**Standard-size digital servo for large model aeroplanes**

**Who needs it**
- Owners of 30 cc petrol-engined models, who need strong, quick control surfaces from a servo that drops into existing trays.
- We sell it under our own brand and have it made under contract. Pilots judge it by torque, speed and slop, and fit their own horns.

**Volume**
- 20,000 a year.

**Performance at 7.4 V**
- Stall torque 1.65 N m; lasting torque 0.41 N m.
- Speed 545 degrees per second.
- Travel at least 60 degrees each way, with end stops that survive a stall.
- Carries the push of a stalled 20 mm horn, 82 N, at the spline.
- Play at the horn 0.6 degrees or less.

**Must fit**
- Tray cut-out 41 x 20.5 mm. The lead may stand out below the tray.
- Four grommet holes of 4.4 mm on 48 x 10 mm.
- Mounting face 14 mm below the output's tip.
- Futaba-pattern 25-tooth horn spline, 6 mm nominal, with an M3 horn screw.
- Futaba J three-way plug, 2.54 mm pitch, on a 300 mm lead.
- Receiver supply 4.8 to 8.4 V; command and telemetry share the signal wire.

**Size and mass**
- No more than 32 mm deep below the mounting face.
- No more than 70 g.

**Environment**
- -10 to 45 °C, behind a petrol engine, with random vibration of 0.04 g²/Hz.
- Keeps out dust, exhaust residue and splashes. No immersion.

**Service**
- The gears can be reached with a screwdriver.

## Design

**What the horn asks of the inside**

At stall the output carries 1.65 N m, and a linkage on a 20 mm horn pushes sideways with 1.65 / 0.020 = 82 N. The push acts 1 mm below the spline's tip, outside both output bearings. The cut-out leaves a case about 20 mm wide and 40 mm long. These three facts settle most of the layout.

**Decisions**

1. **Motor and ratio.** A 17 mm coreless motor is about the largest that stands upright in a 20 mm case, and its light rotor reverses quickly. It runs at 23,500 rpm and stalls at 10.5 mN m, or about 10.2 behind lead and bridge. I estimate 73% efficiency for the gears. Torque then needs a ratio of at least 1.65 / (0.0102 x 0.73) = 222. Speed, with about 22,800 rpm left in a greased train, allows at most 22,800 x 6 / 545 = 251. I choose 238.

2. **Four meshes, not three.** Three equal meshes would need 6.2:1 each. With a 12-tooth pinion of module 0.5, the last wheel would be 12 x 6.2 x 0.5 = 37 mm across. Four meshes of 10:50, 11:49, 9:36 and 12:32 keep every wheel within 16.5 mm.

3. **Three shaft lines for five shafts.** The motor stands at x = -9.8, the centre pin at -0.8 and the output at 10.2. The first and third gears share the centre pin, and the second stands over the motor. Giving the second gear its own line would add about 9 mm to a train already 35.8 mm long, too much for a 40 mm case. The price is a tower that straddles the motor pinion, and a hat-shaped second wheel over it.

4. **Tooth sizes and materials follow the load.** Module grows from 0.3 to 0.5.
   - The last mesh carries 1.65 / 0.008 = 206 N on a 4.7 mm face.
   - The first wheel sees only 0.0105 / 0.0015 = 7 N, so it is acetal, which runs quietly on steel.
   - The second pinion and third wheel are case-hardened 16MnCr5. The other pinions and the second wheel are 42CrMo4, cut as tempered bar so that reamed bores keep their size.
   - The output gear is anodised 7075-T6. Steel would add about 5.3 g (1,050 mm³ at 5.0 g/cm³ more), over half of the mass in hand. Aluminium makes this the gear that wears, and as drawn it is too soft for a full stall.

5. **Backlash where it matters least.** The meshes get 0.08, 0.05, 0.03 and 0.02 mm from motor to output. The last alone gives 0.02 / 8 rad = 0.14 degrees at the horn; the first gives about 0.01.

6. **Two ball bearings on the output.** Their centres are 9.75 mm apart. The upper, 6 x 10 x 3 and sealed, sits in the top case. The lower, 6 x 10 x 2.5, sits inside the gear on a hollow post, through which the potentiometer's shaft passes. It is pressed into the gear and slips off the post with it. Pressed onto the post, it would lock in the first gear, which must rise 1.0 mm to slide out but would meet the bearing after 0.5. The slip of 0.015 gives 0.72 x 0.015 / 8 rad = 0.08 degrees of play at the horn. At worst the lower one carries 228 x 0.72 from the teeth plus 82 x 5.5 / 9.75 from the horn, about 210 N. That is close to its static rating. A much wider span would need a taller servo.

7. **Stops.** A hardened 2.5 mm pin in the gear meets lugs in the top case at 90 degrees each way. At 5.6 mm radius it carries 1.65 / 0.0056 = 295 N. With the teeth's 228 N that puts about 442 N on the two output bearings, so one takes at least 221 N, about its static rating or over it. Stronger bearings, or their maker's word on this overload, are needed before release. The pin stands beside teeth that never mesh.

8. **An aluminium middle between nylon ends.** A stalled motor turns 3.4² x 2.1 = 24 W into heat. An all-nylon case would be lighter but would insulate it. The middle is 6063-T6 with a 17.2 mm bore round the 17.0 mm can. Top case, cover and gear deck are PA6-GF30, which keeps mass down and allows bosses, lugs and tabs to be moulded in. Even this case can't shed 24 W for long, and a jammed servo could start a fire in a petrol model. The controller's program, still to be written, therefore cuts a held stall back to 0.85 A, which leaves about the lasting 0.41 N m; how soon has to be tested before release.

9. **One chain of seats for the gear shafts.** The gear deck holds the shafts' lower ends and the top case the upper ones. Its lips are a push fit, 17.42 in 17.40, in two registers of the top case. The seats of each piece are finished in one holding to a position of 0.04, because moulding alone would not hold a mesh with 0.02 backlash. At worst the centres still close by 0.03, which takes up 2 x 0.03 x tan 25° = 0.028. Whether the play of pin and post keeps the mesh free has to be worked out, or the backlash raised.

10. **Feedback without a gear.** The potentiometer stands in line with the output, and a nylon key squeezed in the gear's slot grips its flats. A geared sensor would add its own backlash.

11. **Seals.** Sponge cord of 0.8 mm lies in 0.5 mm glands at both seams. It is soft enough to leave the cover flat. The case screws pass outside the rings.

**How each family is made at 20,000 a year**

- **Nylon and acetal pieces:** injection moulded, with draft and simple two-plate or three-plate moulds.
- **Middle case:** extruded, sawn, milled from both ends and anodised. Bay and motor bore run straight through. A die casting would need draft in the bore.
- **Metal gears:** turned from bar and hobbed. The three pinions that carry wheels have a stub of shortened teeth, pressed into a broached or moulded hole, so the teeth carry the torque.
- **Bushes:** turned brass. **Centre pin:** headed wire, hardened and ground.
- **Bought:** motor, potentiometer, bearings, stop pin, screws, sponge rings, lead and plug.

**Wires and board**

The board lies under the motor and potentiometer. The motor's two tags go straight through it. Three thin wires reach the potentiometer by a loop long enough to solder with the board outside the case. The lead leaves through a soft boot, squeezed in a notch at the lower seam. Round its three wires the boot's passage would leave 4.35 - 3 x 1.13 = 0.96 mm² of fine channels. The wires are therefore drawn in wet with a soft, fuel-proof sealant, about 0.96 x 9.2 = 9 mm³, which fills the channels from end to end.

**Assembly and service**

1. Press pinions, bushes, stop pin, key and both bearings into place.
2. Slide the first gear sideways under the deck's tower, lower it 1.0 mm and slip in the centre pin. A holder keeps the pin there whenever the deck is turned over.
3. Offer motor and potentiometer up to the deck from below. The motor's screws go in from above, the potentiometer's from below.
4. Lower the deck into the middle case and lay in the upper ring.
5. Fit board and boot from below, with the lead already sealed into the boot; solder the motor tags.
6. Drop in the second gear, the output gear at neutral and the third gear, with grease.
7. Fit top case and cover, and drive four M2 x 30 screws from below.

For service, the same four screws free the top case, and three gears lift out, the output gear with its lower bearing. The centre pin then slides out by hand, and the first gear, raised 1.0 mm, rolls out sideways past the motor pinion. A 2.00 pin would be a push fit in its 2.00 bushes, so it is ground to 1.995. Its gears are reamed to 2.00 as well, so the two fits together have 0.005 + 0.005 = 0.01 of play, no more than a tight pin with gears 0.01 free. The screws form their thread in nylon, so they should be started by hand in the old thread.

**Check against the brief**

| Target | Verdict |
|---|---|
| Stall 1.65 N m | 0.0102 x 238 x 0.73 = 1.77 N m; efficiency to be tested. Open: the output gear's flanks yield above about 1.2 N m |
| Lasting 0.41 N m | A quarter of stall current, 0.85² x 2.1 Ω = 1.5 W; to be tested |
| 545 deg/s | 22,800 x 6 / 238 = 575 deg/s, before acceleration; to be tested |
| Travel 60 degrees | Met: stops at 90 each way |
| Stops survive a stall | 295 N on the pin, or 295 x 8.4 / 7.4 = 335 N at 8.4 V; output bearings open, pin and lugs to be tested |
| 82 N at the spline | To be tested; lower bearing near its static rating |
| Play 0.6 degrees | Estimated 0.55, with 0.08 of it from the lower bearing's slip on the post; to be tested |
| Cut-out, holes, 14 mm | Met: case 40 x 20, holes on 48 x 10, 14.0 to the tip. The grommets must lift the tabs by 0.5, so that the 1.5 root fillets clear the cut-out |
| Spline, screw, plug, lead | Met: 25 teeth on 5.9 mm, M3 thread 5.5 deep, three-way J plug at 2.54 mm, 300 mm lead |
| Supply and signal | Both are planned, but the board's components aren't in the model yet; firmware to be written and tested |
| Depth 32 mm | Met: 29.0 |
| Mass 70 g | 62 g as drawn, 8 in hand; the board's components have still to be added |
| Temperature, vibration | To be tested |
| Dust, residue, splashes | Sealant fills the 0.96 mm² of channels between the wires, by which dust and exhaust residue would creep in; all three to be tested before release |
| Gears reached by screwdriver | Met: behind four cross-recess screws the second, third and output gears lift out, the last with its lower bearing; the centre pin then slides out by hand and frees the first |

**Weak spots**

- The output gear's flanks begin to yield above about 1.2 N m by estimate, short of the 1.65 N m stall. This stays open: the gear must become steel, which adds the 5.3 g, or get wider teeth.
- Under full load the deck's post may move 0.04 mm and tilt 0.35 degrees; both are estimates to be tested.
- Only 0.48 mm of rim lies between the stop pin's hole and the nearest tooth roots, so its press is light.
- Even with the wires sealed into its boot, the servo is splash-proof at best.
- The upper gland leaves a lip only 0.3 mm thick at the middle of each case end, and 0.15 at its chamfered edge.
- There is no brake. Cutting the supply frees the output.

design.py (build123d, millimetres) builds the pieces and their assembly, and ends with product, the parts list, where each made piece names the folder of its shop programs. Its other words: bodies: what moves as one, the first standing still; joins: how the copies of a body hold; joints: a tree, each at 0 in the pose drawn; stops: copies that meet at the end of a range; couples: gears, screws, belts and cables; cables: drawn only; order: each copy with the way it comes from, and how far; show: about six seconds of the product at work; stands: false if it is held, hung or bolted down; mounted: what a wall, door or bench holds; yearly: how many are made in a year; spec: the ratings, loads, sizes and flows of such a product; drives: what moves each axis; tolerances: datums, sizes and fits that matter, by piece. Part 1 of 2:

FILE: design.py
"""Standard-size digital servo for model aeroplanes: coreless motor, four spur meshes, aluminium middle case."""

import math
from collections import namedtuple

from build123d import *


UP = (Align.CENTER, Align.CENTER, Align.MIN)
DOWN = (Align.CENTER, Align.CENTER, Align.MAX)
RIGHT = (Align.MIN, Align.CENTER)

# ---- Case. Its four pieces share one origin, the middle of the servo's bottom.
CASE_L, CASE_W, CASE_H = 40.0, 20.0, 36.8
CORNER_R, SEAM_CHAMFER = 1.2, 0.15
LOWER_SEAM_Z, UPPER_SEAM_Z = 2.5, 23.8
REGISTER_D, ROOM_D = 17.4, 17.2  # widths of the ovals inside the seals
OUTER_DRAFT, INNER_DRAFT, SHUT_DRAFT = 1.0, 0.6, 3.0
LEAD_IN = 0.3
SCREW_X, SCREW_Y = 17.6, 8.0  # outside the seals
SCREW_D, SCREW_PITCH, SCREW_L = 2.0, 0.4, 30.0
HEAD_D, HEAD_H = 3.5, 1.2
SCREW_CLEAR_D = 2.2
SEAL_CORD, GLAND_H = 0.8, 0.5
GLAND_D = REGISTER_D + 2 * SEAL_CORD

# ---- Shafts, all upright in the plane y = 0
OUTPUT_X = 10.2
CENTRE_X = OUTPUT_X - 11.0
MOTOR_X = CENTRE_X - 9.0  # the second gear stands over the motor
TRAVEL = 90  # degrees each way to the stops

# ---- Gear train. Backlash comes off each tooth: little near the output, more in the fast meshes, where it hardly reaches the horn
Gear = namedtuple("Gear", "module teeth shift tip backlash")
PRESSURE_ANGLE = 25
MOTOR_PINION, FIRST_WHEEL = Gear(0.3, 10, 0.35, 3.75, 0.03), Gear(0.3, 50, -0.35, 15.3, 0.05)
FIRST_PINION, SECOND_WHEEL = Gear(0.3, 11, 0.45, 4.1, 0.02), Gear(0.3, 49, -0.45, 15.0, 0.03)
SECOND_PINION, THIRD_WHEEL = Gear(0.4, 9, 0.35, 4.55, 0.015), Gear(0.4, 36, -0.35, 14.9, 0.015)
THIRD_PINION, OUTPUT_WHEEL = Gear(0.5, 12, 0.3, 7.3, 0.01), Gear(0.5, 32, -0.3, 16.5, 0.01)
GEAR_BORE, RUNNING_PLAY = 2.0, 0.01  # one reamer for gears and bushes; the centre pin shares its play between them, so that it slides out by hand
PIN_D, SHAFT_D = GEAR_BORE - RUNNING_PLAY / 2, GEAR_BORE - RUNNING_PLAY
EASED_BORE, EASED_L = 2.03, 2.0  # the third pinion's bore under its stub, where the wheel's press fit closes it
FIRST_STUB_D, SECOND_STUB_D, THIRD_STUB_D = 3.7, 4.0, 6.5  # shortened teeth that key each pinion into its wheel
PRESS, STUB_PRESS, RESIN_PRESS = 0.02, 0.03, 0.06  # interference of the plain press fits, and of the toothed ones in steel and in acetal
EDGE = 0.1  # broken edges on gears and bushes
END_PLAY, FACE_GAP = 0.15, 0.4  # each gear is drawn resting low; risen, it still clears the next by 0.25
BUSH_D, BUSH_H, BUSH_PRESS = 5.0, 1.6, 0.04
CENTRE_BUSH_D, CENTRE_BUSH_H = 6.0, 2.2  # it takes 190 N at stall
LOWER_BUSH_Z, TOWER_BUSH_Z, ROOF_SEAT_Z = 22.4, 28.0, 36.1
MOTOR_PINION_Z, MOTOR_PINION_H = 23.0, 2.3
FIRST_WHEEL_Z, FIRST_WHEEL_H, FIRST_WEB, FIRST_DISH_D = 23.1, 1.9, 0.9, 10.0
FIRST_GATES, GATE_RING_R, GATE_POCKET_D, GATE_POCKET_H = 3, 6.0, 1.2, 0.3
SECOND_WHEEL_H, OUTPUT_FACE = 1.3, 4.7
THIRD_WHEEL_H, THIRD_WEB, THIRD_DISH_D = 1.9, 1.4, 9.6
HAT_D, HAT_BORE, HAT_ROOF = 9.4, 7.8, 2.0
FIRST_PINION_Z = LOWER_BUSH_Z + BUSH_H
SECOND_WHEEL_Z = FIRST_WHEEL_Z + FIRST_WHEEL_H + FACE_GAP
THIRD_PINION_Z = SECOND_WHEEL_Z + SECOND_WHEEL_H + FACE_GAP
OUTPUT_TOP_Z = THIRD_PINION_Z + OUTPUT_FACE
THIRD_WHEEL_Z = OUTPUT_TOP_Z + FACE_GAP
HAT_H = OUTPUT_TOP_Z - SECOND_WHEEL_Z
UPPER_BUSH_Z, CENTRE_BUSH_Z = ROOF_SEAT_Z - BUSH_H, ROOF_SEAT_Z - CENTRE_BUSH_H
SECOND_PINION_Z, SHAFT_END_Z = TOWER_BUSH_Z + END_PLAY, ROOF_SEAT_Z - END_PLAY
CENTRE_PIN_L = 13.6

# ---- Output gear, from the bottom of its skirt
OUTPUT_Z, TIP_Z = 25.5, 43.0
SKIRT_D, SKIRT_H = 12.0, THIRD_PINION_Z - OUTPUT_Z
HUB_D = 6.6
SPLINE_TEETH, SPLINE_D, SPLINE_ROOT_D, SPLINE_ANGLE = 25, 5.9, 5.3, 90  # Futaba 25-tooth horn spline, 6 mm nominal
SPLINE_H, SPLINE_CHAMFER, NECK_D, NECK_H = 3.4, 0.5, 4.9, 1.4
HORN_THREAD, HORN_PITCH, HORN_THREAD_L, HORN_DRILL_L = 3.0, 0.5, 5.5, 7.5  # M3 horn screw
BEARING_BORE, BEARING_D, UPPER_BEARING_H, LOWER_BEARING_H = 6.0, 10.0, 3.0, 2.5  # MR106
INNER_RING_D, OUTER_RING_BORE, RING_RELIEF = 7.0, 8.8, 0.2
BEARING_PRESS, BEARING_SLIP, POST_SLIP = 0.01, 0.005, 0.015  # each bearing is pressed by its outer ring alone, so the lower one slips off the nylon post with the gear
UPPER_BEARING_Z = 35.0
KEY_L, KEY_FLATS, KEY_W, KEY_H, KEY_Z = 6.2, 5.2, 3.6, 2.4, 28.3
KEY_PRESS = 0.08  # the slot closes the key on the shaft's flats, against play in the feedback; drawn just touching them
STOP_R, STOP_PIN_D, STOP_PIN_L, STOP_PIN_DEPTH = 5.6, 2.5, 5.0, 2.4
STOP_PRESS = 0.01  # a light press, which spares the thin rim between the pin and the idle teeth
STOP_HOLE_D, STOP_DRILL_D, STOP_DRILL_L = STOP_PIN_D - STOP_PRESS, 2.3, 2.9

# ---- Top case
TOP_Z = UPPER_SEAM_Z
SHOULDER_Z, SHOULDER_END_Z, SHOULDER_EDGE_R = 36.3, 33.8, 0.6
SLOPE_X, SLOPE_R = -3.2, 20.0  # the long slope leaves the shoulder here, in a shallow curve
BEVEL_X = 15.6  # and the short one here
CROWN_X0, CROWN_X1, CROWN_W, CROWN_ANGLE = -13.9, 17.4, 17.6, 60
ROOF, END_WALL = 1.4, 1.0
CROWN_ROOM_W = 15.2
GROOVE_X, GROOVE_W, GROOVE_SLOPE, GROOVE_BEND_R = -0.6, 1.0, 35, 4.6  # it bends round the centre bush
BOSS_D, BOSS_TOP_D, BOSS_Z, STEP_D, STEP_Z = 13.6, 11.0, 38.8, 9.6, 39.2
SHAFT_HOLE_D = 6.3
TAB_L, TAB_W, TAB_Z, TAB_T, TAB_ROOT_R = 54.4, 17.4, 29.0, 2.3, 1.5
MOUNT_X, MOUNT_Y, MOUNT_D = 24.0, 5.0, 4.4  # standard servo tray, four grommets on 48 x 10
RIB_X, RIB_W, RIB_H = 24.5, 1.4, 1.2
PILOT_D, PILOT_END_Z, REGISTER_Z = 1.7, 32.8, 25.5
BUSH_PROUD, BUSH_BOSS_D, CENTRE_BOSS_D, COLLAR_Z, COLLAR_D, SPINE_W = 0.1, 7.2, 8.8, 34.9, 12.4, 5.0
LUG_L, LUG_Y, LUG_Z, CRADLE_DEPTH, CRADLE_PLAY = 4.4, 4.6, THIRD_WHEEL_Z, 0.6, 0.05
LUG_CORE_X, LUG_CORE_Y, LUG_CORE_D = 7.2, 6.9, 1.4

# ---- Middle case, inside
WALL, WEB, PROFILE_R = 2.0, 1.0, 1.0
SEAT_D, BOARD_REBATE_D = 17.2, 17.6
DECK_REBATE_D, DECK_SWELL = 17.5, 0.2  # close across, where the metal takes the gears' side loads; longer, for the nylon to swell

# ---- Gear deck
DECK_Z, DECK_T, WELL_T, DECK_RIM, RIM_Z = 21.8, 1.4, 1.0, 0.8, 23.7
DECK_D = REGISTER_D + PRESS
LIP_X, LIP_Z = 8.8, 25.3
PAD_X, PAD_L, PAD_Z = 5.5, 2.0, UPPER_SEAM_Z + 0.04  # the top case clamps these pads down on the middle case's ledge
WELL_D, LOWER_BOSS_Z = 15.8, 23.8
TOWER_D, TOWER_WAIST_D, TOWER_TOP_D, TOWER_Z = 7.4, 7.1, 6.9, TOWER_BUSH_Z + BUSH_H - BUSH_PROUD
WINDOW_X, WINDOW_Z = 1.1, 26.2  # the first wheel slides in here
POST_D, POST_Z, POST_SHOULDER_D, POST_BORE = BEARING_BORE - POST_SLIP, OUTPUT_Z + LOWER_BEARING_H - 0.1, 6.8, 3.4
DECK_HUB_D, FRAME_Z, FRAME_PLAY, SPOKE_W, SPOKE_Z, SPOKES = 8.0, 20.0, 0.2, 1.3, 25.2, 8
POT_POST_D, POT_PILOT_D, POT_PILOT_END_Z = 3.4, 1.3, 20.8

# ---- Bottom cover
RECESS_Z, RECESS_L, RECESS_W, RECESS_SLOPE = 1.3, 4.7, 4.4, 20
PAN_L, PAN_R, COVER_EDGE_R = 37.6, 0.6, 0.4
FLOOR, TRAY_L, TRAY_D, GLAND_LIP = 1.1, 34.4, 15.8, 0.5
SPIGOT_D, SPIGOT_X, SPIGOT_Y, SPIGOT_H = 17.3, 15.7, 3.9, 0.7

# ---- Motor, potentiometer and board
MOTOR_D, MOTOR_L, NOSE_D, NOSE_H, MOTOR_SHAFT_D, KNURL_D = 17.0, 18.0, 4.5, 1.0, 1.5, 1.55
MOTOR_SCREW_Y, MOTOR_SCREW_D, MOTOR_SCREW_L, MOTOR_THREAD_L = 5.5, 1.6, 4.0, 3.2
TAG_Y, TAG_D, TAG_L, TAG_HOLE = 5.0, 1.0, 2.0, 1.2
POT_Z, POT_D, POT_H, POT_EAR_T, POT_EAR_R, POT_EAR_ANGLE = 15.8, 9.6, 4.0, 0.8, 6.6, 45
POT_BUSH_D, POT_BUSH_Z, POT_SHAFT_D, POT_FLATS = 5.0, 21.0, 3.0, 1.6
POT_SCREW_D, POT_SCREW_L = 1.7, 5.0
POT_LUG_X, POT_LUG_PITCH, POT_LUG_L = -3.4, 2.0, 2.0
BOARD_L, BOARD_W, BOARD_T, BOARD_Z = 30.6, 17.3, 0.8, 2.6
BOARD_TOP_Z = BOARD_Z + BOARD_T
LEAD_PAD_X, LEAD_PAD_PITCH, LEAD_HOLE = 13.3, 2.0, 0.9
POT_PAD_X, POT_PAD_Y, POT_PAD_PITCH, POT_HOLE = 11.4, -6.8, 1.8, 0.6
FOAM_X, FOAM_L, FOAM_W, FOAM_T, FOAM_R = 10.0, 7.0, 14.0, 2.0, 1.5

# ---- Boot, lead and plug
BOOT_Z, BOOT_L = 3.75, 6.3
BOOT_FLANGE = (7.0, 4.0, 1.3)  # wide, high, long
BOOT_ROOT, BOOT_TIP, BOOT_NECK = (6.0, 3.3), (5.2, 2.5), (5.6, 2.5)
BOOT_KEEPER_L, BOOT_SQUEEZE = 0.9, 0.3  # case and cover squeeze the neck onto the lead
WIRE_D, WIRE_PITCH, POT_WIRE_D = 1.2, 1.25, 0.7
LOOP_X, LOOP_Y, LOOP_Z, LOOP_R, LOOP_PITCH = 4.6, -2.9, 10.2, 3.7, 0.8  # slack in the potentiometer's wires
COIL_X, COIL_Y, COIL_R, COIL_PITCH, COIL_TURNS = 60.0, 10.0, 17.0, 1.4, 2.75
PLUG_L, PLUG_W, PLUG_T, PLUG_PITCH = 14.0, 7.9, 2.7, 2.54  # Futaba J plug, 2.54 mm pitch


def tan(degrees):
    return math.tan(math.radians(degrees))


def polar(radius, radians):
    return radius * math.cos(radians), radius * math.sin(radians)


def level(z):
    return Plane.XY.offset(z)


CORNERS = [(sx, sy) for sx in (1, -1) for sy in (1, -1)]
SCREWS = [(sx * SCREW_X, sy * SCREW_Y) for sx, sy in CORNERS]
ENDS = [(OUTPUT_X, 0), (-OUTPUT_X, 0)]  # centres of the ovals' round ends
POT_EARS = [polar(side * POT_EAR_R, math.radians(POT_EAR_ANGLE)) for side in (1, -1)]
POT_SCREWS = [(OUTPUT_X + x, y) for x, y in POT_EARS]

# ---------------------------------------------------------------- sketches


def teeth_sketch(gear, outside=None, thinner=0.0, root_clear=0.0):
    """Involute teeth with round roots, the first one on +x; outside shortens them."""
    pitch_r = gear.module * gear.teeth / 2
    base_r = pitch_r * math.cos(math.radians(PRESSURE_ANGLE))
    tip_r = (outside or gear.tip) / 2
    root_r = pitch_r + (gear.shift - 1.25) * gear.module
    foot_r = max(base_r, root_r + 0.3 * gear.module)
    thickness = gear.module * (math.pi / 2 + 2 * gear.shift * tan(PRESSURE_ANGLE)) - gear.backlash - thinner
    step = 2 * math.pi / gear.teeth

    def roll(radius):
        return math.sqrt((radius / base_r) ** 2 - 1)

    def flank(middle, side):
        """Five points of the involute, for two arcs."""
        rolls = [roll(foot_r) + (roll(tip_r) - roll(foot_r)) * k / 4 for k in range(5)]
        at_base = thickness / (2 * pitch_r) + roll(pitch_r) - math.atan(roll(pitch_r))
        return [polar(base_r * math.hypot(1, t), middle + side * (at_base - t + math.atan(t))) for t in rolls]

    rising, falling = flank(0, -1), flank(0, 1)
    way = [*rising, (tip_r, 0), *falling[::-1], polar(root_r + root_clear, step / 2), flank(step, -1)[0]]
    with BuildLine() as tooth:
        for k in range(0, len(way) - 1, 2):
            ThreePointArc(*way[k:k + 3])
    with BuildSketch() as sketch:
        make_face([edge.rotate(Axis.Z, 360 * k / gear.teeth) for k in range(gear.teeth) for edge in tooth.edges()])
    return sketch.sketch


def stub_hole_sketch(pinion, stub_d, press=STUB_PRESS):
    """The hole in a wheel for its pinion's stub: tight on tips and flanks, clear at the roots."""
    return teeth_sketch(pinion, stub_d - press, press / 2, 0.15 * pinion.module)


def oval_sketch(d, bore=None, longer=0.0):
    """The seams' outline, round about the output at one end and alike at the other; with a bore, a ring."""
    with BuildSketch() as sketch:
        SlotCenterToCenter(2 * OUTPUT_X + longer, d)
        if bore:
            SlotCenterToCenter(2 * OUTPUT_X, bore, mode=Mode.SUBTRACT)
    return sketch.sketch


def shoulder_sketch(lower=0.0):
    """The top case from the side, without its crown; lower sinks the line for the room inside."""
    end, top, low = CASE_L / 2, SHOULDER_Z - lower, SHOULDER_END_Z - lower
    with BuildSketch(Plane.XZ) as sketch:
        Polygon((-end, TOP_Z), (end, TOP_Z), (end, low), (BEVEL_X, top), (SLOPE_X, top), (-end, low), align=None)
        fillet(sketch.vertices().group_by(Axis.Y)[-1].sort_by(Axis.X)[0], SLOPE_R)
    return sketch.sketch


def crown_sketch(lower=0.0):
    """The crown from the side; lower sinks its top and draws in its ends for the room inside."""
    top, foot, inset = CASE_H - lower, LUG_Z, lower * tan(CROWN_ANGLE / 2)
    run = (top - foot) / tan(CROWN_ANGLE)
    x0, x1 = CROWN_X0 + inset, CROWN_X1 - inset
    with BuildSketch(Plane.XZ) as sketch:
        Polygon((x0 - run, foot), (x1 + run, foot), (x1, top), (x0, top), align=None)
    return sketch.sketch


def bay_sketch(inset=0.0):
    """The middle case's room for the electronics, whose walls are ledges for deck and board."""
    with BuildSketch() as sketch:
        add(oval_sketch(ROOM_D - 2 * inset))
        Rectangle(CASE_L - 2 * (WALL + inset), CASE_W - 2 * (WALL + inset), mode=Mode.INTERSECT)
        with Locations((MOTOR_X, 0)):
            Circle(SEAT_D / 2 + WEB + inset, mode=Mode.SUBTRACT)
        fillet(sketch.vertices().group_by(Axis.X)[0], PROFILE_R)
    return sketch.sketch


def middle_profile_sketch(seat_d=SEAT_D):
    """The extruded section."""
    with BuildSketch() as sketch:
        RectangleRounded(CASE_L, CASE_W, CORNER_R)
        add(bay_sketch(), mode=Mode.SUBTRACT)
        with Locations((MOTOR_X, 0)):
            Circle(seat_d / 2, mode=Mode.SUBTRACT)
    return sketch.sketch


def turned(outline):
    """A solid of revolution about z through (radius, z) corners."""
    with BuildPart() as solid:
        with BuildSketch(Plane.XZ):
            Polygon(*outline, align=None)
        revolve(axis=Axis.Z)
    return solid.part


def seat(d, mouth_z, floor_z, stock=0.0, lead=LEAD_IN):
    """The room of a round seat with a lead-in at its mouth; stock stays on its wall and floor for a finishing cut."""
    way, r = math.copysign(1, floor_z - mouth_z), d / 2 - stock
    return turned([(0, mouth_z), (d / 2 + lead * tan(30), mouth_z), (r, mouth_z + way * (lead + stock / tan(30))),
                   (r, floor_z - way * stock), (0, floor_z - way * stock)])


def spigot_end(d, end_z, stock=0.0):
    """The two (radius, z) corners of the lead-in on an upright spigot."""
    return [(d / 2 + stock, end_z - LEAD_IN - stock / tan(30)), (d / 2 - LEAD_IN * tan(30), end_z)]


# ---------------------------------------------------------------- case


def top_case_skin():
    """The top case's outside as one solid."""
    with BuildPart() as crown:
        with BuildSketch(level(LUG_Z)):
            Rectangle(CASE_L - END_WALL, CROWN_W + 2 * (CASE_H - LUG_Z) * tan(SHUT_DRAFT))
        extrude(amount=CASE_H - LUG_Z, taper=SHUT_DRAFT)
        extrude(crown_sketch(), CASE_W, both=True, mode=Mode.INTERSECT)

    with BuildPart() as groove:  # with sloping sides, straight at both edges of the crown and round in between
        floor, lip = GROOVE_W / 2, GROOVE_W / 2 + (CASE_H - SHOULDER_Z) * tan(GROOVE_SLOPE)
        section = [(-floor, SHOULDER_Z), (floor, SHOULDER_Z), (lip, CASE_H), (-lip, CASE_H)]
        with BuildSketch(Plane.XZ):
            Polygon(*[(GROOVE_X + x, z) for x, z in section], align=None)
        extrude(amount=CASE_W / 2, both=True)
        with Locations((CENTRE_X, 0)):
            add(turned([(0, SHOULDER_Z), *[(GROOVE_BEND_R + x, z) for x, z in section[1:3]], (0, CASE_H)]))
            add(turned([(0, SHOULDER_Z), *[(GROOVE_BEND_R + x, z) for x, z in section[::3]], (0, CASE_H)]), mode=Mode.SUBTRACT)
        with BuildSketch(Plane.XZ):
            Polygon(*[(GROOVE_X + x, z) for x, z in section[1:3]], (OUTPUT_X, CASE_H), (OUTPUT_X, SHOULDER_Z), align=None)
        extrude(amount=CASE_W / 2, both=True, mode=Mode.SUBTRACT)

    with BuildPart() as tabs:
        wall, top = CASE_L / 2, TAB_Z + TAB_T
        under = wall + (TAB_Z - TOP_Z) * tan(INNER_DRAFT)  # under the tab the wall leans the other way
        over = wall - (top - TOP_Z) * tan(OUTER_DRAFT)
        with BuildSketch(Plane.XZ) as side:
            Polygon((wall - END_WALL, TOP_Z), (wall, TOP_Z), (under, TAB_Z), (TAB_L, TAB_Z), (TAB_L, top), (over, top),
                    (over - 2 * tan(OUTER_DRAFT), top + 2), (wall - END_WALL, top + 2), align=None)
            fillet(side.vertices().filter_by(lambda v: abs(v.X - wall) < END_WALL / 2 and TAB_Z - 0.1 < v.Y < top + 0.1), TAB_ROOT_R)
            mirror(about=Plane.YZ)
        extrude(amount=CASE_W, both=True)
        with BuildSketch(level(TAB_Z)):  # drafted both ways from the parting at the tabs' underside
            RectangleRounded(TAB_L, TAB_W, CORNER_R)
        extrude(amount=CASE_H - TAB_Z, both=True, taper=OUTER_DRAFT, mode=Mode.INTERSECT)

    with BuildPart() as skin:
        with BuildSketch(level(TOP_Z)):
            RectangleRounded(CASE_L, CASE_W, CORNER_R)
        extrude(amount=CASE_H - TOP_Z, taper=OUTER_DRAFT)
        extrude(shoulder_sketch(), CASE_W, both=True, mode=Mode.INTERSECT)
        fillet(skin.edges().filter_by(lambda e: e.bounding_box().min.Z > SHOULDER_END_Z - 0.1 and abs(e.center().X) > SCREW_X
                                      or e.bounding_box().min.Z > SHOULDER_END_Z - 0.1 and abs(e.center().Y) > SCREW_Y), SHOULDER_EDGE_R)
        add(crown.part - groove.part)
        add(tabs.part)
        with BuildSketch(level(TAB_Z + TAB_T)):
            Rectangle(2 * RIB_X, RIB_W)
        extrude(amount=RIB_H, taper=SHUT_DRAFT)
        with Locations((OUTPUT_X, 0)):
            add(turned([(0, CASE_H), (BOSS_D / 2, CASE_H), (BOSS_TOP_D / 2, BOSS_Z), (STEP_D / 2, BOSS_Z), (STEP_D / 2 - 0.2, STEP_Z), (0, STEP_Z)]))
        with BuildSketch(level(TAB_Z)):
            with GridLocations(2 * MOUNT_X, 2 * MOUNT_Y, 2, 2):
                Circle(MOUNT_D / 2)
        extrude(amount=TAB_T, taper=INNER_DRAFT, mode=Mode.SUBTRACT)
    return skin.part


def stop_lugs():
    """Cored blocks between roof and side wall, each with a cradle for the stop pin; the bearing goes in between them."""
    face_x, height = OUTPUT_X - STOP_PIN_D / 2 + CRADLE_DEPTH, CASE_H - LUG_Z
    with BuildPart() as lugs:
        with BuildSketch(level(LUG_Z)):
            with Locations((face_x - LUG_L / 2, 0)):
                with GridLocations(1, LUG_Y + CASE_W / 2, 1, 2):
                    Rectangle(LUG_L, CASE_W / 2 - LUG_Y)
        extrude(amount=height, taper=-INNER_DRAFT)
        rooms = [(CENTRE_X, 0, THIRD_WHEEL.tip + 2 * FACE_GAP, height), (OUTPUT_X, 0, BEARING_D + FACE_GAP, height)]
        for side in (1, -1):
            rooms += [(OUTPUT_X, side * STOP_R, STOP_PIN_D + CRADLE_PLAY, height), (LUG_CORE_X, side * LUG_CORE_Y, LUG_CORE_D, COLLAR_Z - LUG_Z)]
        for x, y, d, deep in rooms:
            with Locations((x, y, LUG_Z)):
                Cone(d / 2, d / 2 - deep * tan(INNER_DRAFT), deep, align=UP, mode=Mode.SUBTRACT)
    return lugs.part


BEARING_TOP_Z = UPPER_BEARING_Z + UPPER_BEARING_H


def top_case_room(stock=0.0):
    """The gear room, seats and pilot holes. Seats and registers are moulded with stock, and finished in one holding."""
    with BuildPart() as headroom:
        with BuildSketch(level(LUG_Z)):
            Rectangle(CASE_L, CROWN_ROOM_W + 2 * (CASE_H - ROOF - LUG_Z) * tan(SHUT_DRAFT))
        extrude(amount=CASE_H - ROOF - LUG_Z, taper=SHUT_DRAFT)
        extrude(crown_sketch(ROOF), CASE_W, both=True, mode=Mode.INTERSECT)
        extrude(shoulder_sketch(ROOF), CASE_W, both=True)

    with BuildPart() as room:
        height = CASE_H - TOP_Z
        with BuildSketch(level(TOP_Z)):  # the waist, whose walls bear on the deck's pads
            Rectangle(2 * OUTPUT_X, CASE_W - 2 * WALL)
        extrude(amount=height, taper=INNER_DRAFT)
        with Locations(*[(x, y, TOP_Z) for x, y in ENDS]):
            Cone(ROOM_D / 2, ROOM_D / 2 - height * tan(INNER_DRAFT), height, align=UP)
        add(headroom.part, mode=Mode.INTERSECT)
        # Bosses for the bushes, and the bearing's collar, which also keeps the stop pin in its hole
        for x, d, z in ((MOTOR_X, BUSH_BOSS_D, UPPER_BUSH_Z + BUSH_PROUD), (CENTRE_X, CENTRE_BOSS_D, CENTRE_BUSH_Z + BUSH_PROUD), (OUTPUT_X, COLLAR_D, COLLAR_Z)):
            with Locations((x, 0, z)):
                Cone(d / 2, d / 2 + (CASE_H - z) * tan(SHUT_DRAFT), CASE_H - z, align=UP, mode=Mode.SUBTRACT)
        with BuildSketch(level(COLLAR_Z)):  # a spine ties the three together
            with Locations((MOTOR_X, 0)):
                Rectangle(OUTPUT_X - MOTOR_X, SPINE_W, align=RIGHT)
        extrude(amount=ROOF, taper=-SHUT_DRAFT, mode=Mode.SUBTRACT)
        add(stop_lugs(), mode=Mode.SUBTRACT)
        with Locations((MOTOR_X, 0)):
            add(seat(BUSH_D - BUSH_PRESS, UPPER_BUSH_Z + BUSH_PROUD, ROOF_SEAT_Z, stock))
        with Locations((CENTRE_X, 0)):
            add(seat(CENTRE_BUSH_D - BUSH_PRESS, CENTRE_BUSH_Z + BUSH_PROUD, ROOF_SEAT_Z, stock))
        with Locations((OUTPUT_X, 0)):
            add(seat(BEARING_D - BEARING_PRESS, COLLAR_Z, BEARING_TOP_Z, stock))
        with Locations((OUTPUT_X, 0, UPPER_BEARING_Z)):
            Cylinder(OUTER_RING_BORE / 2, UPPER_BEARING_H + RING_RELIEF, align=UP)
            Cylinder(SHAFT_HOLE_D / 2, STEP_Z - UPPER_BEARING_Z, align=UP)
        with Locations(*ENDS):  # registers for the deck's lips, bored out of the room's drafted wall
            add(seat(REGISTER_D, TOP_Z, REGISTER_Z, 2 * stock))
        with Locations(*SCREWS):
            add(turned([(0, TOP_Z), (SCREW_D / 2, TOP_Z), (PILOT_D / 2 + 0.05, TOP_Z + 2 * SCREW_PITCH), (PILOT_D / 2 - 0.05, PILOT_END_Z), (0, PILOT_END_Z)]))
    return room.part


def make_top_case():
    with BuildPart() as bevel:  # what the seam's chamfer takes off
        with BuildSketch(level(TOP_Z)):
            Rectangle(TAB_L, TAB_L)
        extrude(amount=2 * SEAM_CHAMFER)
        with BuildSketch(level(TOP_Z)):
            RectangleRounded(CASE_L - 2 * SEAM_CHAMFER, CASE_W - 2 * SEAM_CHAMFER, CORNER_R - SEAM_CHAMFER)
        extrude(amount=2 * SEAM_CHAMFER, taper=-45, mode=Mode.SUBTRACT)
    with BuildPart() as case:
        add(top_case_skin())
        add(top_case_room(), mode=Mode.SUBTRACT)
        add(bevel.part, mode=Mode.SUBTRACT)
    return case.part


def make_middle_case():
    with BuildPart() as case:
        with BuildSketch(level(LOWER_SEAM_Z)):
            add(middle_profile_sketch())
        extrude(amount=UPPER_SEAM_Z - LOWER_SEAM_Z)
        chamfer([edge for end in case.faces().filter_by(Axis.Z) for edge in end.outer_wire().edges()], SEAM_CHAMFER)
        with BuildSketch(level(LOWER_SEAM_Z)):
            add(oval_sketch(BOARD_REBATE_D))
        extrude(amount=BOARD_TOP_Z - LOWER_SEAM_Z, mode=Mode.SUBTRACT)
        with BuildSketch(level(DECK_Z)):
            add(oval_sketch(DECK_REBATE_D, longer=DECK_SWELL))
        extrude(amount=UPPER_SEAM_Z - DECK_Z, mode=Mode.SUBTRACT)
        with BuildSketch(level(UPPER_SEAM_Z)):  # a step, which with the deck's rim makes the upper seal's groove
            add(oval_sketch(GLAND_D))
        extrude(amount=-GLAND_H, mode=Mode.SUBTRACT)
        with Locations(*[(x, y, LOWER_SEAM_Z) for x, y in SCREWS]):
            Cylinder(SCREW_CLEAR_D / 2, UPPER_SEAM_Z - LOWER_SEAM_Z, align=UP, mode=Mode.SUBTRACT)
        with Locations((CASE_L / 2, 0, LOWER_SEAM_Z)):  # notch for the boot
            Box(4 * WALL, *BOOT_NECK, align=UP, mode=Mode.SUBTRACT)
    return case.part


def deck_underside(stock=0.0):
    """The hollows that reach up into the deck: the motor's bore, the tower's window, and the ways of screws and shaft."""
    with BuildPart() as hollow:
        with BuildSketch(level(WINDOW_Z)):
            with Locations((MOTOR_X + WINDOW_X, 0)):
                Rectangle(TOWER_D / 2 - WINDOW_X, TOWER_D, align=RIGHT)
        extrude(amount=DECK_Z - WINDOW_Z, taper=-SHUT_DRAFT)
        with Locations((MOTOR_X, 0)):  # in line with the tower's bush; the motor's nose is a push fit in it
            add(seat(NOSE_D, DECK_Z, TOWER_BUSH_Z + 2 * stock, stock))
        with Locations((MOTOR_X, MOTOR_SCREW_Y, DECK_Z), (MOTOR_X, -MOTOR_SCREW_Y, DECK_Z)):
            Cylinder(MOTOR_SCREW_D / 2 + 0.15, DECK_T, align=UP)
        with Locations((OUTPUT_X, 0)):
            add(seat(POT_BUSH_D + 2 * PRESS, FRAME_Z, POT_BUSH_Z + 0.2))
            add(turned([(0, POT_BUSH_Z), (POST_BORE / 2 + 0.1, POT_BUSH_Z), (POST_BORE / 2, POST_Z), (0, POST_Z)]))
    return hollow.part


def make_gear_deck(stock=0.0):
    """Edge, lips, pads, post and seats are moulded with stock, and finished in one holding."""
    top, inside = DECK_Z + DECK_T, DECK_D - 2 * DECK_RIM
    with BuildPart() as lips:  # a push fit in the top case's two registers, which sets the shafts' lower ends to their upper ones
        with Locations(*ENDS):
            add(turned([(inside / 2, RIM_Z), (DECK_D / 2 + stock, RIM_Z), *spigot_end(DECK_D, LIP_Z, stock), (inside / 2, LIP_Z)]))
        Box(2 * LIP_X, CASE_W, CASE_H, align=UP, mode=Mode.SUBTRACT)

    with BuildPart() as deck:
        with BuildSketch(level(DECK_Z)):
            add(oval_sketch(DECK_D + 2 * stock))
        extrude(amount=RIM_Z - DECK_Z)
        chamfer(deck.edges().group_by(Axis.Z)[0], LEAD_IN + stock, LEAD_IN / 2 + stock, reference=deck.faces().sort_by(Axis.Z)[0])
        with BuildSketch(level(top)):
            add(oval_sketch(inside))
        extrude(amount=RIM_Z - top, mode=Mode.SUBTRACT)
        add(lips.part)
        with BuildSketch(level(RIM_Z)):
            with GridLocations(2 * PAD_X, 1, 2, 1):
                Rectangle(PAD_L, CASE_W)
            add(oval_sketch(DECK_D + 2 * stock, inside), mode=Mode.INTERSECT)
        extrude(amount=PAD_Z + stock - RIM_Z)
        with BuildSketch(level(FRAME_Z)):  # the output post stands in spokes above and below, and a frame ties these to the pads
            with Locations((OUTPUT_X, 0)):
                Circle(DECK_HUB_D / 2)
                with PolarLocations(0, SPOKES):
                    Rectangle(CASE_W, SPOKE_W, align=RIGHT)
            add(bay_sketch(FRAME_PLAY), mode=Mode.INTERSECT)
            add(bay_sketch(FRAME_PLAY) - bay_sketch(FRAME_PLAY + SPOKE_W))
        extrude(amount=DECK_Z - FRAME_Z)
        with BuildSketch(level(top)):
            with Locations((OUTPUT_X, 0)):
                Circle(DECK_HUB_D / 2)
                with PolarLocations(0, SPOKES // 2 + 1, -90, 180, endpoint=True):
                    Rectangle(DECK_D / 2 - DECK_RIM / 2, SPOKE_W, align=RIGHT)
        extrude(amount=SPOKE_Z - top)
        with Locations((OUTPUT_X, 0)):
            add(turned([(0, SPOKE_Z), (POST_SHOULDER_D / 2, SPOKE_Z), (POST_SHOULDER_D / 2, OUTPUT_Z + stock), (POST_D / 2 + stock, OUTPUT_Z + stock),
                        *spigot_end(POST_D, POST_Z, stock), (0, POST_Z)]))
        with Locations((CENTRE_X, 0, DECK_Z + WELL_T)):  # the first wheel's well
            Cylinder(WELL_D / 2, WINDOW_Z - DECK_Z, align=UP, mode=Mode.SUBTRACT)
            Cylinder(BUSH_BOSS_D / 2, LOWER_BOSS_Z - DECK_Z - WELL_T, align=UP)
        with Locations((CENTRE_X, 0, PAD_Z + stock)):  # and its way in from the side
            Box(WELL_D, CASE_W, WINDOW_Z - PAD_Z, align=UP, mode=Mode.SUBTRACT)
        with Locations((MOTOR_X, 0)):  # the tower that carries the second gear over the motor's pinion
            add(turned([(0, top), (TOWER_D / 2, top), (TOWER_WAIST_D / 2, WINDOW_Z), (TOWER_TOP_D / 2, TOWER_Z), (0, TOWER_Z)]))
            add(seat(BUSH_D - BUSH_PRESS, TOWER_Z, TOWER_BUSH_Z, stock), mode=Mode.SUBTRACT)
        with Locations((CENTRE_X, 0)):
            add(seat(BUSH_D - BUSH_PRESS, LOWER_BOSS_Z, LOWER_BUSH_Z, stock), mode=Mode.SUBTRACT)
        with Locations(*POT_SCREWS):  # posts for the potentiometer
            add(turned([(0, POT_Z), (POT_POST_D / 2 - 0.05, POT_Z), (POT_POST_D / 2, DECK_Z), (0, DECK_Z)]))
            add(turned([(0, POT_Z), (POT_PILOT_D / 2 + 0.03, POT_Z), (POT_PILOT_D / 2 - 0.03, POT_PILOT_END_Z), (0, POT_PILOT_END_Z)]), mode=Mode.SUBTRACT)
        add(deck_underside(stock), mode=Mode.SUBTRACT)
    return deck.part


def bottom_cover_skin():
    with BuildSketch(Plane.XZ) as side:  # the pan stops short of both ends, whose edges are round
        end, lean = CASE_L / 2, tan(SHUT_DRAFT)
        Polygon((0, 0), (PAN_L / 2, 0), (PAN_L / 2 + RECESS_Z * lean, RECESS_Z), (end - (LOWER_SEAM_Z - RECESS_Z) * lean, RECESS_Z),
                (end, LOWER_SEAM_Z), (0, LOWER_SEAM_Z), align=None)
        fillet(side.vertices().group_by(Axis.Y)[1].sort_by(Axis.X)[-1], COVER_EDGE_R)
        fillet(side.vertices().group_by(Axis.Y)[0].sort_by(Axis.X)[-1], PAN_R)
        mirror(about=Plane.YZ)
    with BuildPart() as skin:
        with BuildSketch(level(LOWER_SEAM_Z)):
            RectangleRounded(CASE_L, CASE_W, CORNER_R)
        extrude(amount=-LOWER_SEAM_Z, taper=SHUT_DRAFT)
        extrude(side.sketch, CASE_W, both=True, mode=Mode.INTERSECT)
        with BuildSketch(Plane.XY):  # recesses for the screw heads
            with GridLocations(CASE_L, CASE_W, 2, 2):
                RectangleRounded(2 * (RECESS_L + RECESS_Z * tan(RECESS_SLOPE)), 2 * (RECESS_W + RECESS_Z * tan(RECESS_SLOPE)), RECESS_W / 2)
        extrude(amount=RECESS_Z, taper=RECESS_SLOPE, mode=Mode.SUBTRACT)
    return skin.part


def bottom_cover_hollow():
    """All that the cover's core forms under the seam: tray, seal groove and screw holes."""
    with BuildPart() as hollow:
        with BuildSketch(level(FLOOR)):
            add(oval_sketch(TRAY_D))
            Rectangle(TRAY_L, CASE_W, mode=Mode.INTERSECT)
            with GridLocations(CASE_L, CASE_W, 2, 2):
                RectangleRounded(2 * (RECESS_L + FLOOR + 0.2), 2 * (RECESS_W + FLOOR + 0.2), RECESS_W / 2 + FLOOR, mode=Mode.SUBTRACT)
        extrude(amount=LOWER_SEAM_Z - FLOOR)
        with BuildSketch(level(LOWER_SEAM_Z)):
            add(oval_sketch(GLAND_D, REGISTER_D))
            Rectangle(CASE_L - 2 * GLAND_LIP, CASE_W, mode=Mode.INTERSECT)  # narrower at both ends, where it holds the ring in
        extrude(amount=-GLAND_H)
        with Locations(*[(x, y, RECESS_Z) for x, y in SCREWS]):
            Cylinder(SCREW_CLEAR_D / 2, LOWER_SEAM_Z - RECESS_Z, align=UP)
    return hollow.part


def make_bottom_cover():
    with BuildPart() as spigots:  # they pilot in the rebate and stop short of its floor, so the seam alone takes the screws' load
        with Locations(*ENDS):
            add(turned([(TRAY_D / 2, LOWER_SEAM_Z), (SPIGOT_D / 2, LOWER_SEAM_Z), *spigot_end(SPIGOT_D, LOWER_SEAM_Z + SPIGOT_H),
                        (TRAY_D / 2, LOWER_SEAM_Z + SPIGOT_H)]))
        Box(2 * SPIGOT_X, CASE_W, CASE_H, mode=Mode.SUBTRACT)
        Box(CASE_L, 2 * SPIGOT_Y, CASE_H, mode=Mode.SUBTRACT)
    with BuildPart() as cover:
        add(bottom_cover_skin())
        add(bottom_cover_hollow(), mode=Mode.SUBTRACT)
        add(spigots.part)
    return cover.part


def boot_passage(start, length):
    with BuildPart() as passage:
        with BuildSketch(Plane.YZ.offset(start)):
            SlotCenterToCenter(2 * WIRE_PITCH, WIRE_PITCH)
        extrude(amount=length)
    return passage.part


def make_cable_boot():
    """Origin: where the lead's axis meets the outside of the end wall."""
    wide, high, long = BOOT_FLANGE
    with BuildPart() as boot:
        with BuildSketch(Plane.YZ.offset(long)):
            RectangleRounded(*BOOT_ROOT, 1.0)
        with BuildSketch(Plane.YZ.offset(BOOT_L)):
            RectangleRounded(*BOOT_TIP, 0.9)
        loft()
        with BuildSketch(Plane.YZ):
            RectangleRounded(wide, high, 0.6)
        extrude(amount=long)
        fillet(boot.faces().filter_by(Axis.X).sort_by(Axis.X)[1].outer_wire().edges(), 0.3)
        with BuildSketch(Plane.YZ):
            Rectangle(*(size + BOOT_SQUEEZE for size in BOOT_NECK))
        extrude(amount=-WALL)
        with BuildSketch(Plane.YZ.offset(-WALL)):  # the keeper behind the wall stands on the cover
            with Locations((0, -BOOT_NECK[1] / 2)):
                Rectangle(wide, (high + BOOT_NECK[1]) / 2, align=(Align.CENTER, Align.MIN))
        extrude(amount=-BOOT_KEEPER_L)
        add(boot_passage(-WALL - BOOT_KEEPER_L, 2 * BOOT_L), mode=Mode.SUBTRACT)
    return boot.part


# ---------------------------------------------------------------- gear train


def stub_and_teeth(gear, stub_d, start, shoulder, end):
    """A pinion's turned rim as (radius, z) corners: a stub with its lead-in from start to the shoulder, then full teeth."""
    tip, stub, way = gear.tip / 2, stub_d / 2, math.copysign(1, end - start)
    corners = [(stub - LEAD_IN, start), (stub, start + way * LEAD_IN), (stub, shoulder), (tip, shoulder), (tip, end - way * EDGE), (tip - EDGE, end)]
    return corners[::round(way)]


FIRST_PINION_H, THIRD_PINION_H = THIRD_PINION_Z - FIRST_PINION_Z, CENTRE_BUSH_Z - END_PLAY - THIRD_PINION_Z
SECOND_PINION_H, JOURNAL_L = SHAFT_END_Z - SECOND_PINION_Z, BUSH_H - END_PLAY
SECOND_TEETH_Z = UPPER_BUSH_Z - END_PLAY - SECOND_PINION_Z
MOTOR_BLANK = [(0, 0), (MOTOR_PINION.tip / 2, 0), (MOTOR_PINION.tip / 2, MOTOR_PINION_H - LEAD_IN), (MOTOR_PINION.tip / 2 - LEAD_IN, MOTOR_PINION_H),
               (0, MOTOR_PINION_H)]
FIRST_BLANK = [(0, 0), *stub_and_teeth(FIRST_PINION, FIRST_STUB_D, 0, FIRST_WHEEL_Z + FIRST_WHEEL_H - FIRST_PINION_Z, FIRST_PINION_H), (0, FIRST_PINION_H)]
THIRD_BLANK = [(0, 0), *stub_and_teeth(THIRD_PINION, THIRD_STUB_D, THIRD_PINION_H, THIRD_WHEEL_Z - THIRD_PINION_Z, 0), (0, THIRD_PINION_H)]


def second_blank(journal_d=SHAFT_D):
    """Too small for a bore, this pinion is cut on its shaft, whose two journals straddle the mesh."""
    r, end = journal_d / 2, SECOND_PINION_H
    return [(0, 0), (r - LEAD_IN, 0), (r, LEAD_IN), (r, JOURNAL_L),
            *stub_and_teeth(SECOND_PINION, SECOND_STUB_D, JOURNAL_L, OUTPUT_TOP_Z - SECOND_PINION_Z, SECOND_TEETH_Z),
            (r, SECOND_TEETH_Z), (r, end - LEAD_IN), (r - LEAD_IN, end), (0, end)]


def pinion(gear, blank, bore=None):
    height = blank[-1][1]
    with BuildPart() as part:
        extrude(teeth_sketch(gear), height)
        add(turned(blank), mode=Mode.INTERSECT)
        if bore:
            Cylinder(bore / 2, height, align=UP, mode=Mode.SUBTRACT)
            chamfer(part.edges().filter_by(GeomType.CIRCLE).filter_by(lambda e: e.is_closed and e.radius < bore / 2 + EDGE), EDGE)
    return part.part


def make_motor_pinion():
    with BuildPart() as part:
        add(pinion(MOTOR_PINION, MOTOR_BLANK))
        add(seat(MOTOR_SHAFT_D, 0, MOTOR_PINION_H), mode=Mode.SUBTRACT)
    return part.part


def make_first_pinion():
    return pinion(FIRST_PINION, FIRST_BLANK, GEAR_BORE)


def make_second_pinion():
    return pinion(SECOND_PINION, second_blank())


def make_third_pinion():
    with BuildPart() as part:
        add(pinion(THIRD_PINION, THIRD_BLANK, GEAR_BORE))
        with Locations((0, 0, THIRD_PINION_H)):
            Cylinder(EASED_BORE / 2, EASED_L, align=DOWN, mode=Mode.SUBTRACT)
    return part.part


def make_first_wheel():
    """Dished underneath, so that its rim reaches down round the lower bush."""
    with BuildPart() as wheel:
        extrude(teeth_sketch(FIRST_WHEEL), FIRST_WHEEL_H)
        Cone(FIRST_DISH_D / 2, FIRST_DISH_D / 2 - LEAD_IN, FIRST_WHEEL_H - FIRST_WEB, align=UP, mode=Mode.SUBTRACT)
        with PolarLocations(GATE_RING_R, FIRST_GATES):  # pockets keep the gates' stubs off the deck
            Cone(GATE_POCKET_D / 2, GATE_POCKET_D / 2 - EDGE, GATE_POCKET_H, align=UP, mode=Mode.SUBTRACT)
        extrude(stub_hole_sketch(FIRST_PINION, FIRST_STUB_D, RESIN_PRESS), FIRST_WHEEL_H, mode=Mode.SUBTRACT)
    return wheel.part


def make_second_wheel():
    """Hat-shaped: the teeth run round the deck's tower, and the roof carries the pinion."""
    with BuildPart() as wheel:
        extrude(teeth_sketch(SECOND_WHEEL), SECOND_WHEEL_H)
        Cylinder(HAT_D / 2, HAT_H, align=UP)
        chamfer(wheel.edges().group_by(Axis.Z)[-1], LEAD_IN)
        Cylinder(HAT_BORE / 2, HAT_H - HAT_ROOF, align=UP, mode=Mode.SUBTRACT)
        extrude(stub_hole_sketch(SECOND_PINION, SECOND_STUB_D), HAT_H, mode=Mode.SUBTRACT)
    return wheel.part


def make_third_wheel():
    """Dished on top, for the boss of the centre bush."""
    with BuildPart() as wheel:
        extrude(teeth_sketch(THIRD_WHEEL), THIRD_WHEEL_H)
        with Locations((0, 0, THIRD_WEB)):
            Cylinder(THIRD_DISH_D / 2, THIRD_WHEEL_H, align=UP, mode=Mode.SUBTRACT)
        extrude(stub_hole_sketch(THIRD_PINION, THIRD_STUB_D), THIRD_WHEEL_H, mode=Mode.SUBTRACT)
    return wheel.part


OUTPUT_H, WHEEL_TOP = TIP_Z - OUTPUT_Z, SKIRT_H + OUTPUT_FACE
JOURNAL_D, JOURNAL_Z, POCKET_D = BEARING_BORE - BEARING_SLIP, UPPER_BEARING_Z - END_PLAY - OUTPUT_Z, BEARING_D - BEARING_PRESS
SPLINE_Z = OUTPUT_H - SPLINE_H
NECK_Z, KEY_SLOT_Z = SPLINE_Z - NECK_H, KEY_Z + KEY_H - OUTPUT_Z

def make_output_gear():
    spline_r = SPLINE_D / 2
    with BuildPart() as gear:
        add(turned([(0, 0), (SKIRT_D / 2, 0), (SKIRT_D / 2, WHEEL_TOP), (HUB_D / 2, WHEEL_TOP), (HUB_D / 2, JOURNAL_Z), (JOURNAL_D / 2, JOURNAL_Z),
                    (JOURNAL_D / 2, NECK_Z - LEAD_IN), (JOURNAL_D / 2 - LEAD_IN, NECK_Z), (NECK_D / 2, NECK_Z), (NECK_D / 2, SPLINE_Z),
                    (spline_r, SPLINE_Z), (spline_r, OUTPUT_H - SPLINE_CHAMFER), (spline_r - SPLINE_CHAMFER, OUTPUT_H), (0, OUTPUT_H)]))
        with BuildSketch(level(SPLINE_Z)):  # the spline's vee grooves run out into the neck
            depth = (SPLINE_D - SPLINE_ROOT_D) / 2
            with PolarLocations(SPLINE_ROOT_D / 2, SPLINE_TEETH):
                Polygon((0, 0), (depth, -depth * tan(SPLINE_ANGLE / 2)), (depth, depth * tan(SPLINE_ANGLE / 2)), align=None)
        extrude(amount=SPLINE_H, mode=Mode.SUBTRACT)
        with BuildSketch(level(SKIRT_H)):
            add(teeth_sketch(OUTPUT_WHEEL))
        extrude(amount=OUTPUT_FACE)
        add(seat(POCKET_D, 0, LOWER_BEARING_H), mode=Mode.SUBTRACT)
        Cylinder(OUTER_RING_BORE / 2, LOWER_BEARING_H + RING_RELIEF, align=UP, mode=Mode.SUBTRACT)
        with BuildSketch():  # slot for the potentiometer's key
            SlotOverall(KEY_L - KEY_PRESS, KEY_W - KEY_PRESS, rotation=90)
        extrude(amount=KEY_SLOT_Z, mode=Mode.SUBTRACT)
        with Locations((STOP_R, 0, WHEEL_TOP)):
            Cylinder(STOP_HOLE_D / 2, STOP_PIN_DEPTH, align=DOWN, mode=Mode.SUBTRACT)
            Cylinder(STOP_DRILL_D / 2, STOP_DRILL_L, align=DOWN, mode=Mode.SUBTRACT)
            Cone(STOP_HOLE_D / 2, STOP_HOLE_D / 2 + LEAD_IN * tan(30), LEAD_IN, align=DOWN, mode=Mode.SUBTRACT)
        core_r, floor = (HORN_THREAD - HORN_PITCH) / 2, OUTPUT_H - HORN_DRILL_L
        add(seat(HORN_THREAD, OUTPUT_H, OUTPUT_H - HORN_THREAD_L, lead=EDGE), mode=Mode.SUBTRACT)
        add(turned([(0, OUTPUT_H), (core_r, OUTPUT_H), (core_r, floor), (0, floor - core_r / tan(59))]), mode=Mode.SUBTRACT)
    return gear.part


def key_slot():
    """The room for the shaft's flats, flared at its mouth."""
    with BuildPart() as slot:
        Box(POT_FLATS, POT_SHAFT_D + 0.1, KEY_H, align=UP)
        with BuildSketch(level(LEAD_IN)):
            Rectangle(POT_FLATS, POT_SHAFT_D + 0.1)
        extrude(amount=-LEAD_IN, taper=-30)
    return slot.part


def make_potentiometer_key():
    with BuildPart() as key:
        with BuildSketch():
            SlotOverall(KEY_L, KEY_W, rotation=90)
            Rectangle(KEY_L, KEY_FLATS, mode=Mode.INTERSECT)  # the gate stands on one of these flats
        extrude(amount=KEY_H)
        chamfer(key.edges().group_by(Axis.Z)[-1], LEAD_IN)
        add(key_slot(), mode=Mode.SUBTRACT)
    return key.part


def bush(d, height):
    # the straight knurl that bites into its seat is drawn smooth
    with BuildPart() as part:
        Cylinder(d / 2, height, align=UP)
        Cylinder(GEAR_BORE / 2, height, align=UP, mode=Mode.SUBTRACT)
        chamfer(part.edges().filter_by(GeomType.CIRCLE), EDGE)
    return part.part


def make_pin_bush():
    return bush(BUSH_D, BUSH_H)


def make_centre_bush():
    return bush(CENTRE_BUSH_D, CENTRE_BUSH_H)


def dowel(d, length):
    with BuildPart() as pin:
        Cylinder(d / 2, length, align=UP)
        chamfer(pin.edges().filter_by(GeomType.CIRCLE), LEAD_IN)
    return pin.part


def make_centre_pin():
    return dowel(PIN_D, CENTRE_PIN_L)


def make_stop_pin():
    return dowel(STOP_PIN_D, STOP_PIN_L)


# ---------------------------------------------------------------- electrics and bought parts

LEAD_PADS = [(LEAD_PAD_X, k * LEAD_PAD_PITCH) for k in (-1, 0, 1)]  # ground, supply, signal
POT_PADS = [(POT_PAD_X + k * POT_PAD_PITCH, POT_PAD_Y) for k in (-1, 0, 1)]  # ground, wiper, 3.3 V
MOTOR_PADS = [(MOTOR_X, TAG_Y), (MOTOR_X, -TAG_Y)]
POT_LUGS = [(POT_LUG_X, k * POT_LUG_PITCH) for k in (-1, 0, 1)]


def make_board():
    with BuildPart() as board:
        with BuildSketch():
            add(oval_sketch(BOARD_W))
            Rectangle(BOARD_L, CASE_W, mode=Mode.INTERSECT)
            for pads, hole in ((LEAD_PADS, LEAD_HOLE), (POT_PADS, POT_HOLE), (MOTOR_PADS, TAG_HOLE)):
                with Locations(*pads):
                    Circle(hole / 2, mode=Mode.SUBTRACT)
        extrude(amount=BOARD_T)
    return board.part


def make_board_pad():
    with BuildPart() as pad:
        with BuildSketch():
            RectangleRounded(FOAM_L, FOAM_W, FOAM_R)
        extrude(amount=FOAM_T)
    return pad.part


def make_motor_can():
    """Origin: the middle of the front face."""
    with BuildPart() as can:
        Cylinder(MOTOR_D / 2, MOTOR_L, align=DOWN)
        fillet(can.edges().filter_by(GeomType.CIRCLE), 0.5)
        Cylinder(NOSE_D / 2, NOSE_H, align=UP)
        with Locations((0, 0, -MOTOR_L)):
            Cylinder(NOSE_D / 2, 0.2, align=DOWN)
            with GridLocations(1, 2 * TAG_Y, 1, 2):
                Cylinder(TAG_D / 2, TAG_L, align=DOWN)
        with GridLocations(1, 2 * MOTOR_SCREW_Y, 1, 2):
            Cylinder(MOTOR_SCREW_D / 2, MOTOR_THREAD_L, align=DOWN, mode=Mode.SUBTRACT)
        with Locations((0, 0, NOSE_H)):
            Cylinder(MOTOR_SHAFT_D / 2 + 0.02, MOTOR_L, align=DOWN, mode=Mode.SUBTRACT)
    return can.part


def make_motor_rotor():
    tip = MOTOR_PINION_Z + MOTOR_PINION_H - DECK_Z
    with BuildPart() as rotor:
        with Locations((0, 0, tip)):
            Cylinder(MOTOR_SHAFT_D / 2, tip + MOTOR_L - NOSE_H - 0.05, align=DOWN)
            Cylinder(KNURL_D / 2, MOTOR_PINION_H, align=DOWN)  # the knurl, drawn smooth over its crests
        chamfer(rotor.edges().group_by(Axis.Z)[-1], 0.2)
    return rotor.part


def make_potentiometer_body():
    """Origin: on the axis, level with the seat of the ears."""
    with BuildPart() as body:
        Cylinder(POT_D / 2, POT_H, align=UP)
        chamfer(body.edges().group_by(Axis.Z)[-1], LEAD_IN)
        Cylinder(POT_BUSH_D / 2, POT_BUSH_Z - POT_Z, align=UP)
        with BuildSketch():
            Circle(POT_D / 2)
            SlotCenterToCenter(2 * POT_EAR_R, POT_POST_D, rotation=POT_EAR_ANGLE)
            with Locations(*POT_EARS):
                Circle(POT_SCREW_D / 2 + 0.15, mode=Mode.SUBTRACT)
        extrude(amount=-POT_EAR_T)
        with Locations(*[(x, y, -POT_EAR_T) for x, y in POT_LUGS]):
            Box(0.3, 1.2, POT_LUG_L, align=DOWN)
        Cylinder(POT_SHAFT_D / 2 + 0.02, POT_BUSH_Z - POT_Z, align=UP, mode=Mode.SUBTRACT)
    return body.part


def make_potentiometer_shaft():
    flats_z, tip = KEY_Z - POT_Z - 0.2, KEY_Z + KEY_H - POT_Z - 0.3
    with BuildPart() as shaft:
        with Locations((0, 0, 0.05)):
            Cylinder(POT_SHAFT_D / 2, tip - 0.05, align=UP)
        with BuildSketch(level(flats_z)):
            with GridLocations(POT_FLATS + POT_SHAFT_D, 1, 2, 1):
                Rectangle(POT_SHAFT_D, POT_SHAFT_D)
        extrude(amount=KEY_H, mode=Mode.SUBTRACT)
        chamfer(shaft.edges().group_by(Axis.Z)[-1].filter_by(GeomType.LINE), LEAD_IN)
    return shaft.part


def inner_ring(height):
    with BuildPart() as ring:
        Cylinder(INNER_RING_D / 2, height, align=UP)
        Cylinder(BEARING_BORE / 2, height, align=UP, mode=Mode.SUBTRACT)
    return ring.part


def outer_ring(height):
    """Balls, cage and seals are drawn as a part of this ring, a little under its faces"""
    with BuildPart() as ring:
        Cylinder(BEARING_D / 2, height, align=UP)
        chamfer(ring.edges().filter_by(GeomType.CIRCLE), EDGE)
        Cylinder(OUTER_RING_BORE / 2, height, align=UP, mode=Mode.SUBTRACT)
        with Locations((0, 0, RING_RELIEF)):
            Cylinder(OUTER_RING_BORE / 2, height - 2 * RING_RELIEF, align=UP)
        Cylinder(INNER_RING_D / 2 + 0.03, height, align=UP, mode=Mode.SUBTRACT)
    return ring.part


def make_upper_bearing_inner_ring():
    return inner_ring(UPPER_BEARING_H)


def make_upper_bearing_outer_ring():
    return outer_ring(UPPER_BEARING_H)


def make_lower_bearing_inner_ring():
    return inner_ring(LOWER_BEARING_H)


def make_lower_bearing_outer_ring():
    return outer_ring(LOWER_BEARING_H)


def pan_screw(d, length, head_d, head_h, point):
    with BuildPart() as screw:
        Cylinder(head_d / 2, head_h, align=UP)
        fillet(screw.edges().group_by(Axis.Z)[-1], 0.6 * head_h)
        add(turned([(0, 0), (d / 2, 0), (d / 2, point - length), (max(d / 2 - point / 2, 0.15), -length), (0, -length)]))
        with BuildSketch(level(head_h)):  # cross recess
            Rectangle(d, d / 4)
            Rectangle(d / 4, d)
        extrude(amount=-0.7 * head_h, mode=Mode.SUBTRACT)
    return screw.part


def make_case_screw():
    return pan_screw(SCREW_D, SCREW_L, HEAD_D, HEAD_H, SCREW_PITCH)


def make_motor_screw():
    return pan_screw(MOTOR_SCREW_D, MOTOR_SCREW_L, 3.2, 1.3, 0.2)


def make_potentiometer_screw():
    return pan_screw(POT_SCREW_D, POT_SCREW_L, 3.2, 1.4, 1.35)


def make_seam_seal():
    """A ring of sponge cord, soft enough to leave the cover flat; its gland squeezes it by 0.3"""
    path = oval_sketch(REGISTER_D + SEAL_CORD).wires()[0]
    with BuildPart() as seal:
        with BuildSketch(Plane(path @ 0, z_dir=path % 0)):
            Circle(SEAL_CORD / 2)
        sweep(path=path)
    return seal.part


def make_plug_housing():
    """Origin: the middle of the face where the wires go in."""
    with BuildPart() as plug:
        Box(PLUG_L, PLUG_W, PLUG_T, align=(Align.MIN, Align.CENTER, Align.CENTER))
        chamfer(plug.edges().filter_by(Axis.X), LEAD_IN)
        with Locations((PLUG_L, PLUG_W / 2, 0)):  # key rib beside the signal contact
            Box(0.7 * PLUG_L, 2.0, 0.7, align=(Align.MAX, Align.CENTER, Align.CENTER))
        with BuildSketch(Plane.YZ):
            with GridLocations(PLUG_PITCH, 1, 3, 1):
                Rectangle(1.7, 1.7)
        extrude(amount=PLUG_L - 1, mode=Mode.SUBTRACT)
        with BuildSketch(Plane.YZ.offset(PLUG_L)):
            with GridLocations(PLUG_PITCH, 1, 3, 1):
                Rectangle(1.0, 1.0)
        extrude(amount=-1, mode=Mode.SUBTRACT)
        with Locations((PLUG_L / 2, 0, PLUG_T / 2)):  # windows of the contacts' catches
            with GridLocations(1, PLUG_PITCH, 1, 3):
                Box(3.0, 1.4, PLUG_T / 2, align=DOWN, mode=Mode.SUBTRACT)
    return plug.part


def make_plug_contact():
    # crimp, spring and catch are drawn as one tube
    with BuildPart() as contact:
        with BuildSketch(Plane.YZ):
            Rectangle(1.7, 1.7)
            Circle(WIRE_PITCH / 2, mode=Mode.SUBTRACT)
        extrude(amount=PLUG_L - 2)
    return contact.part
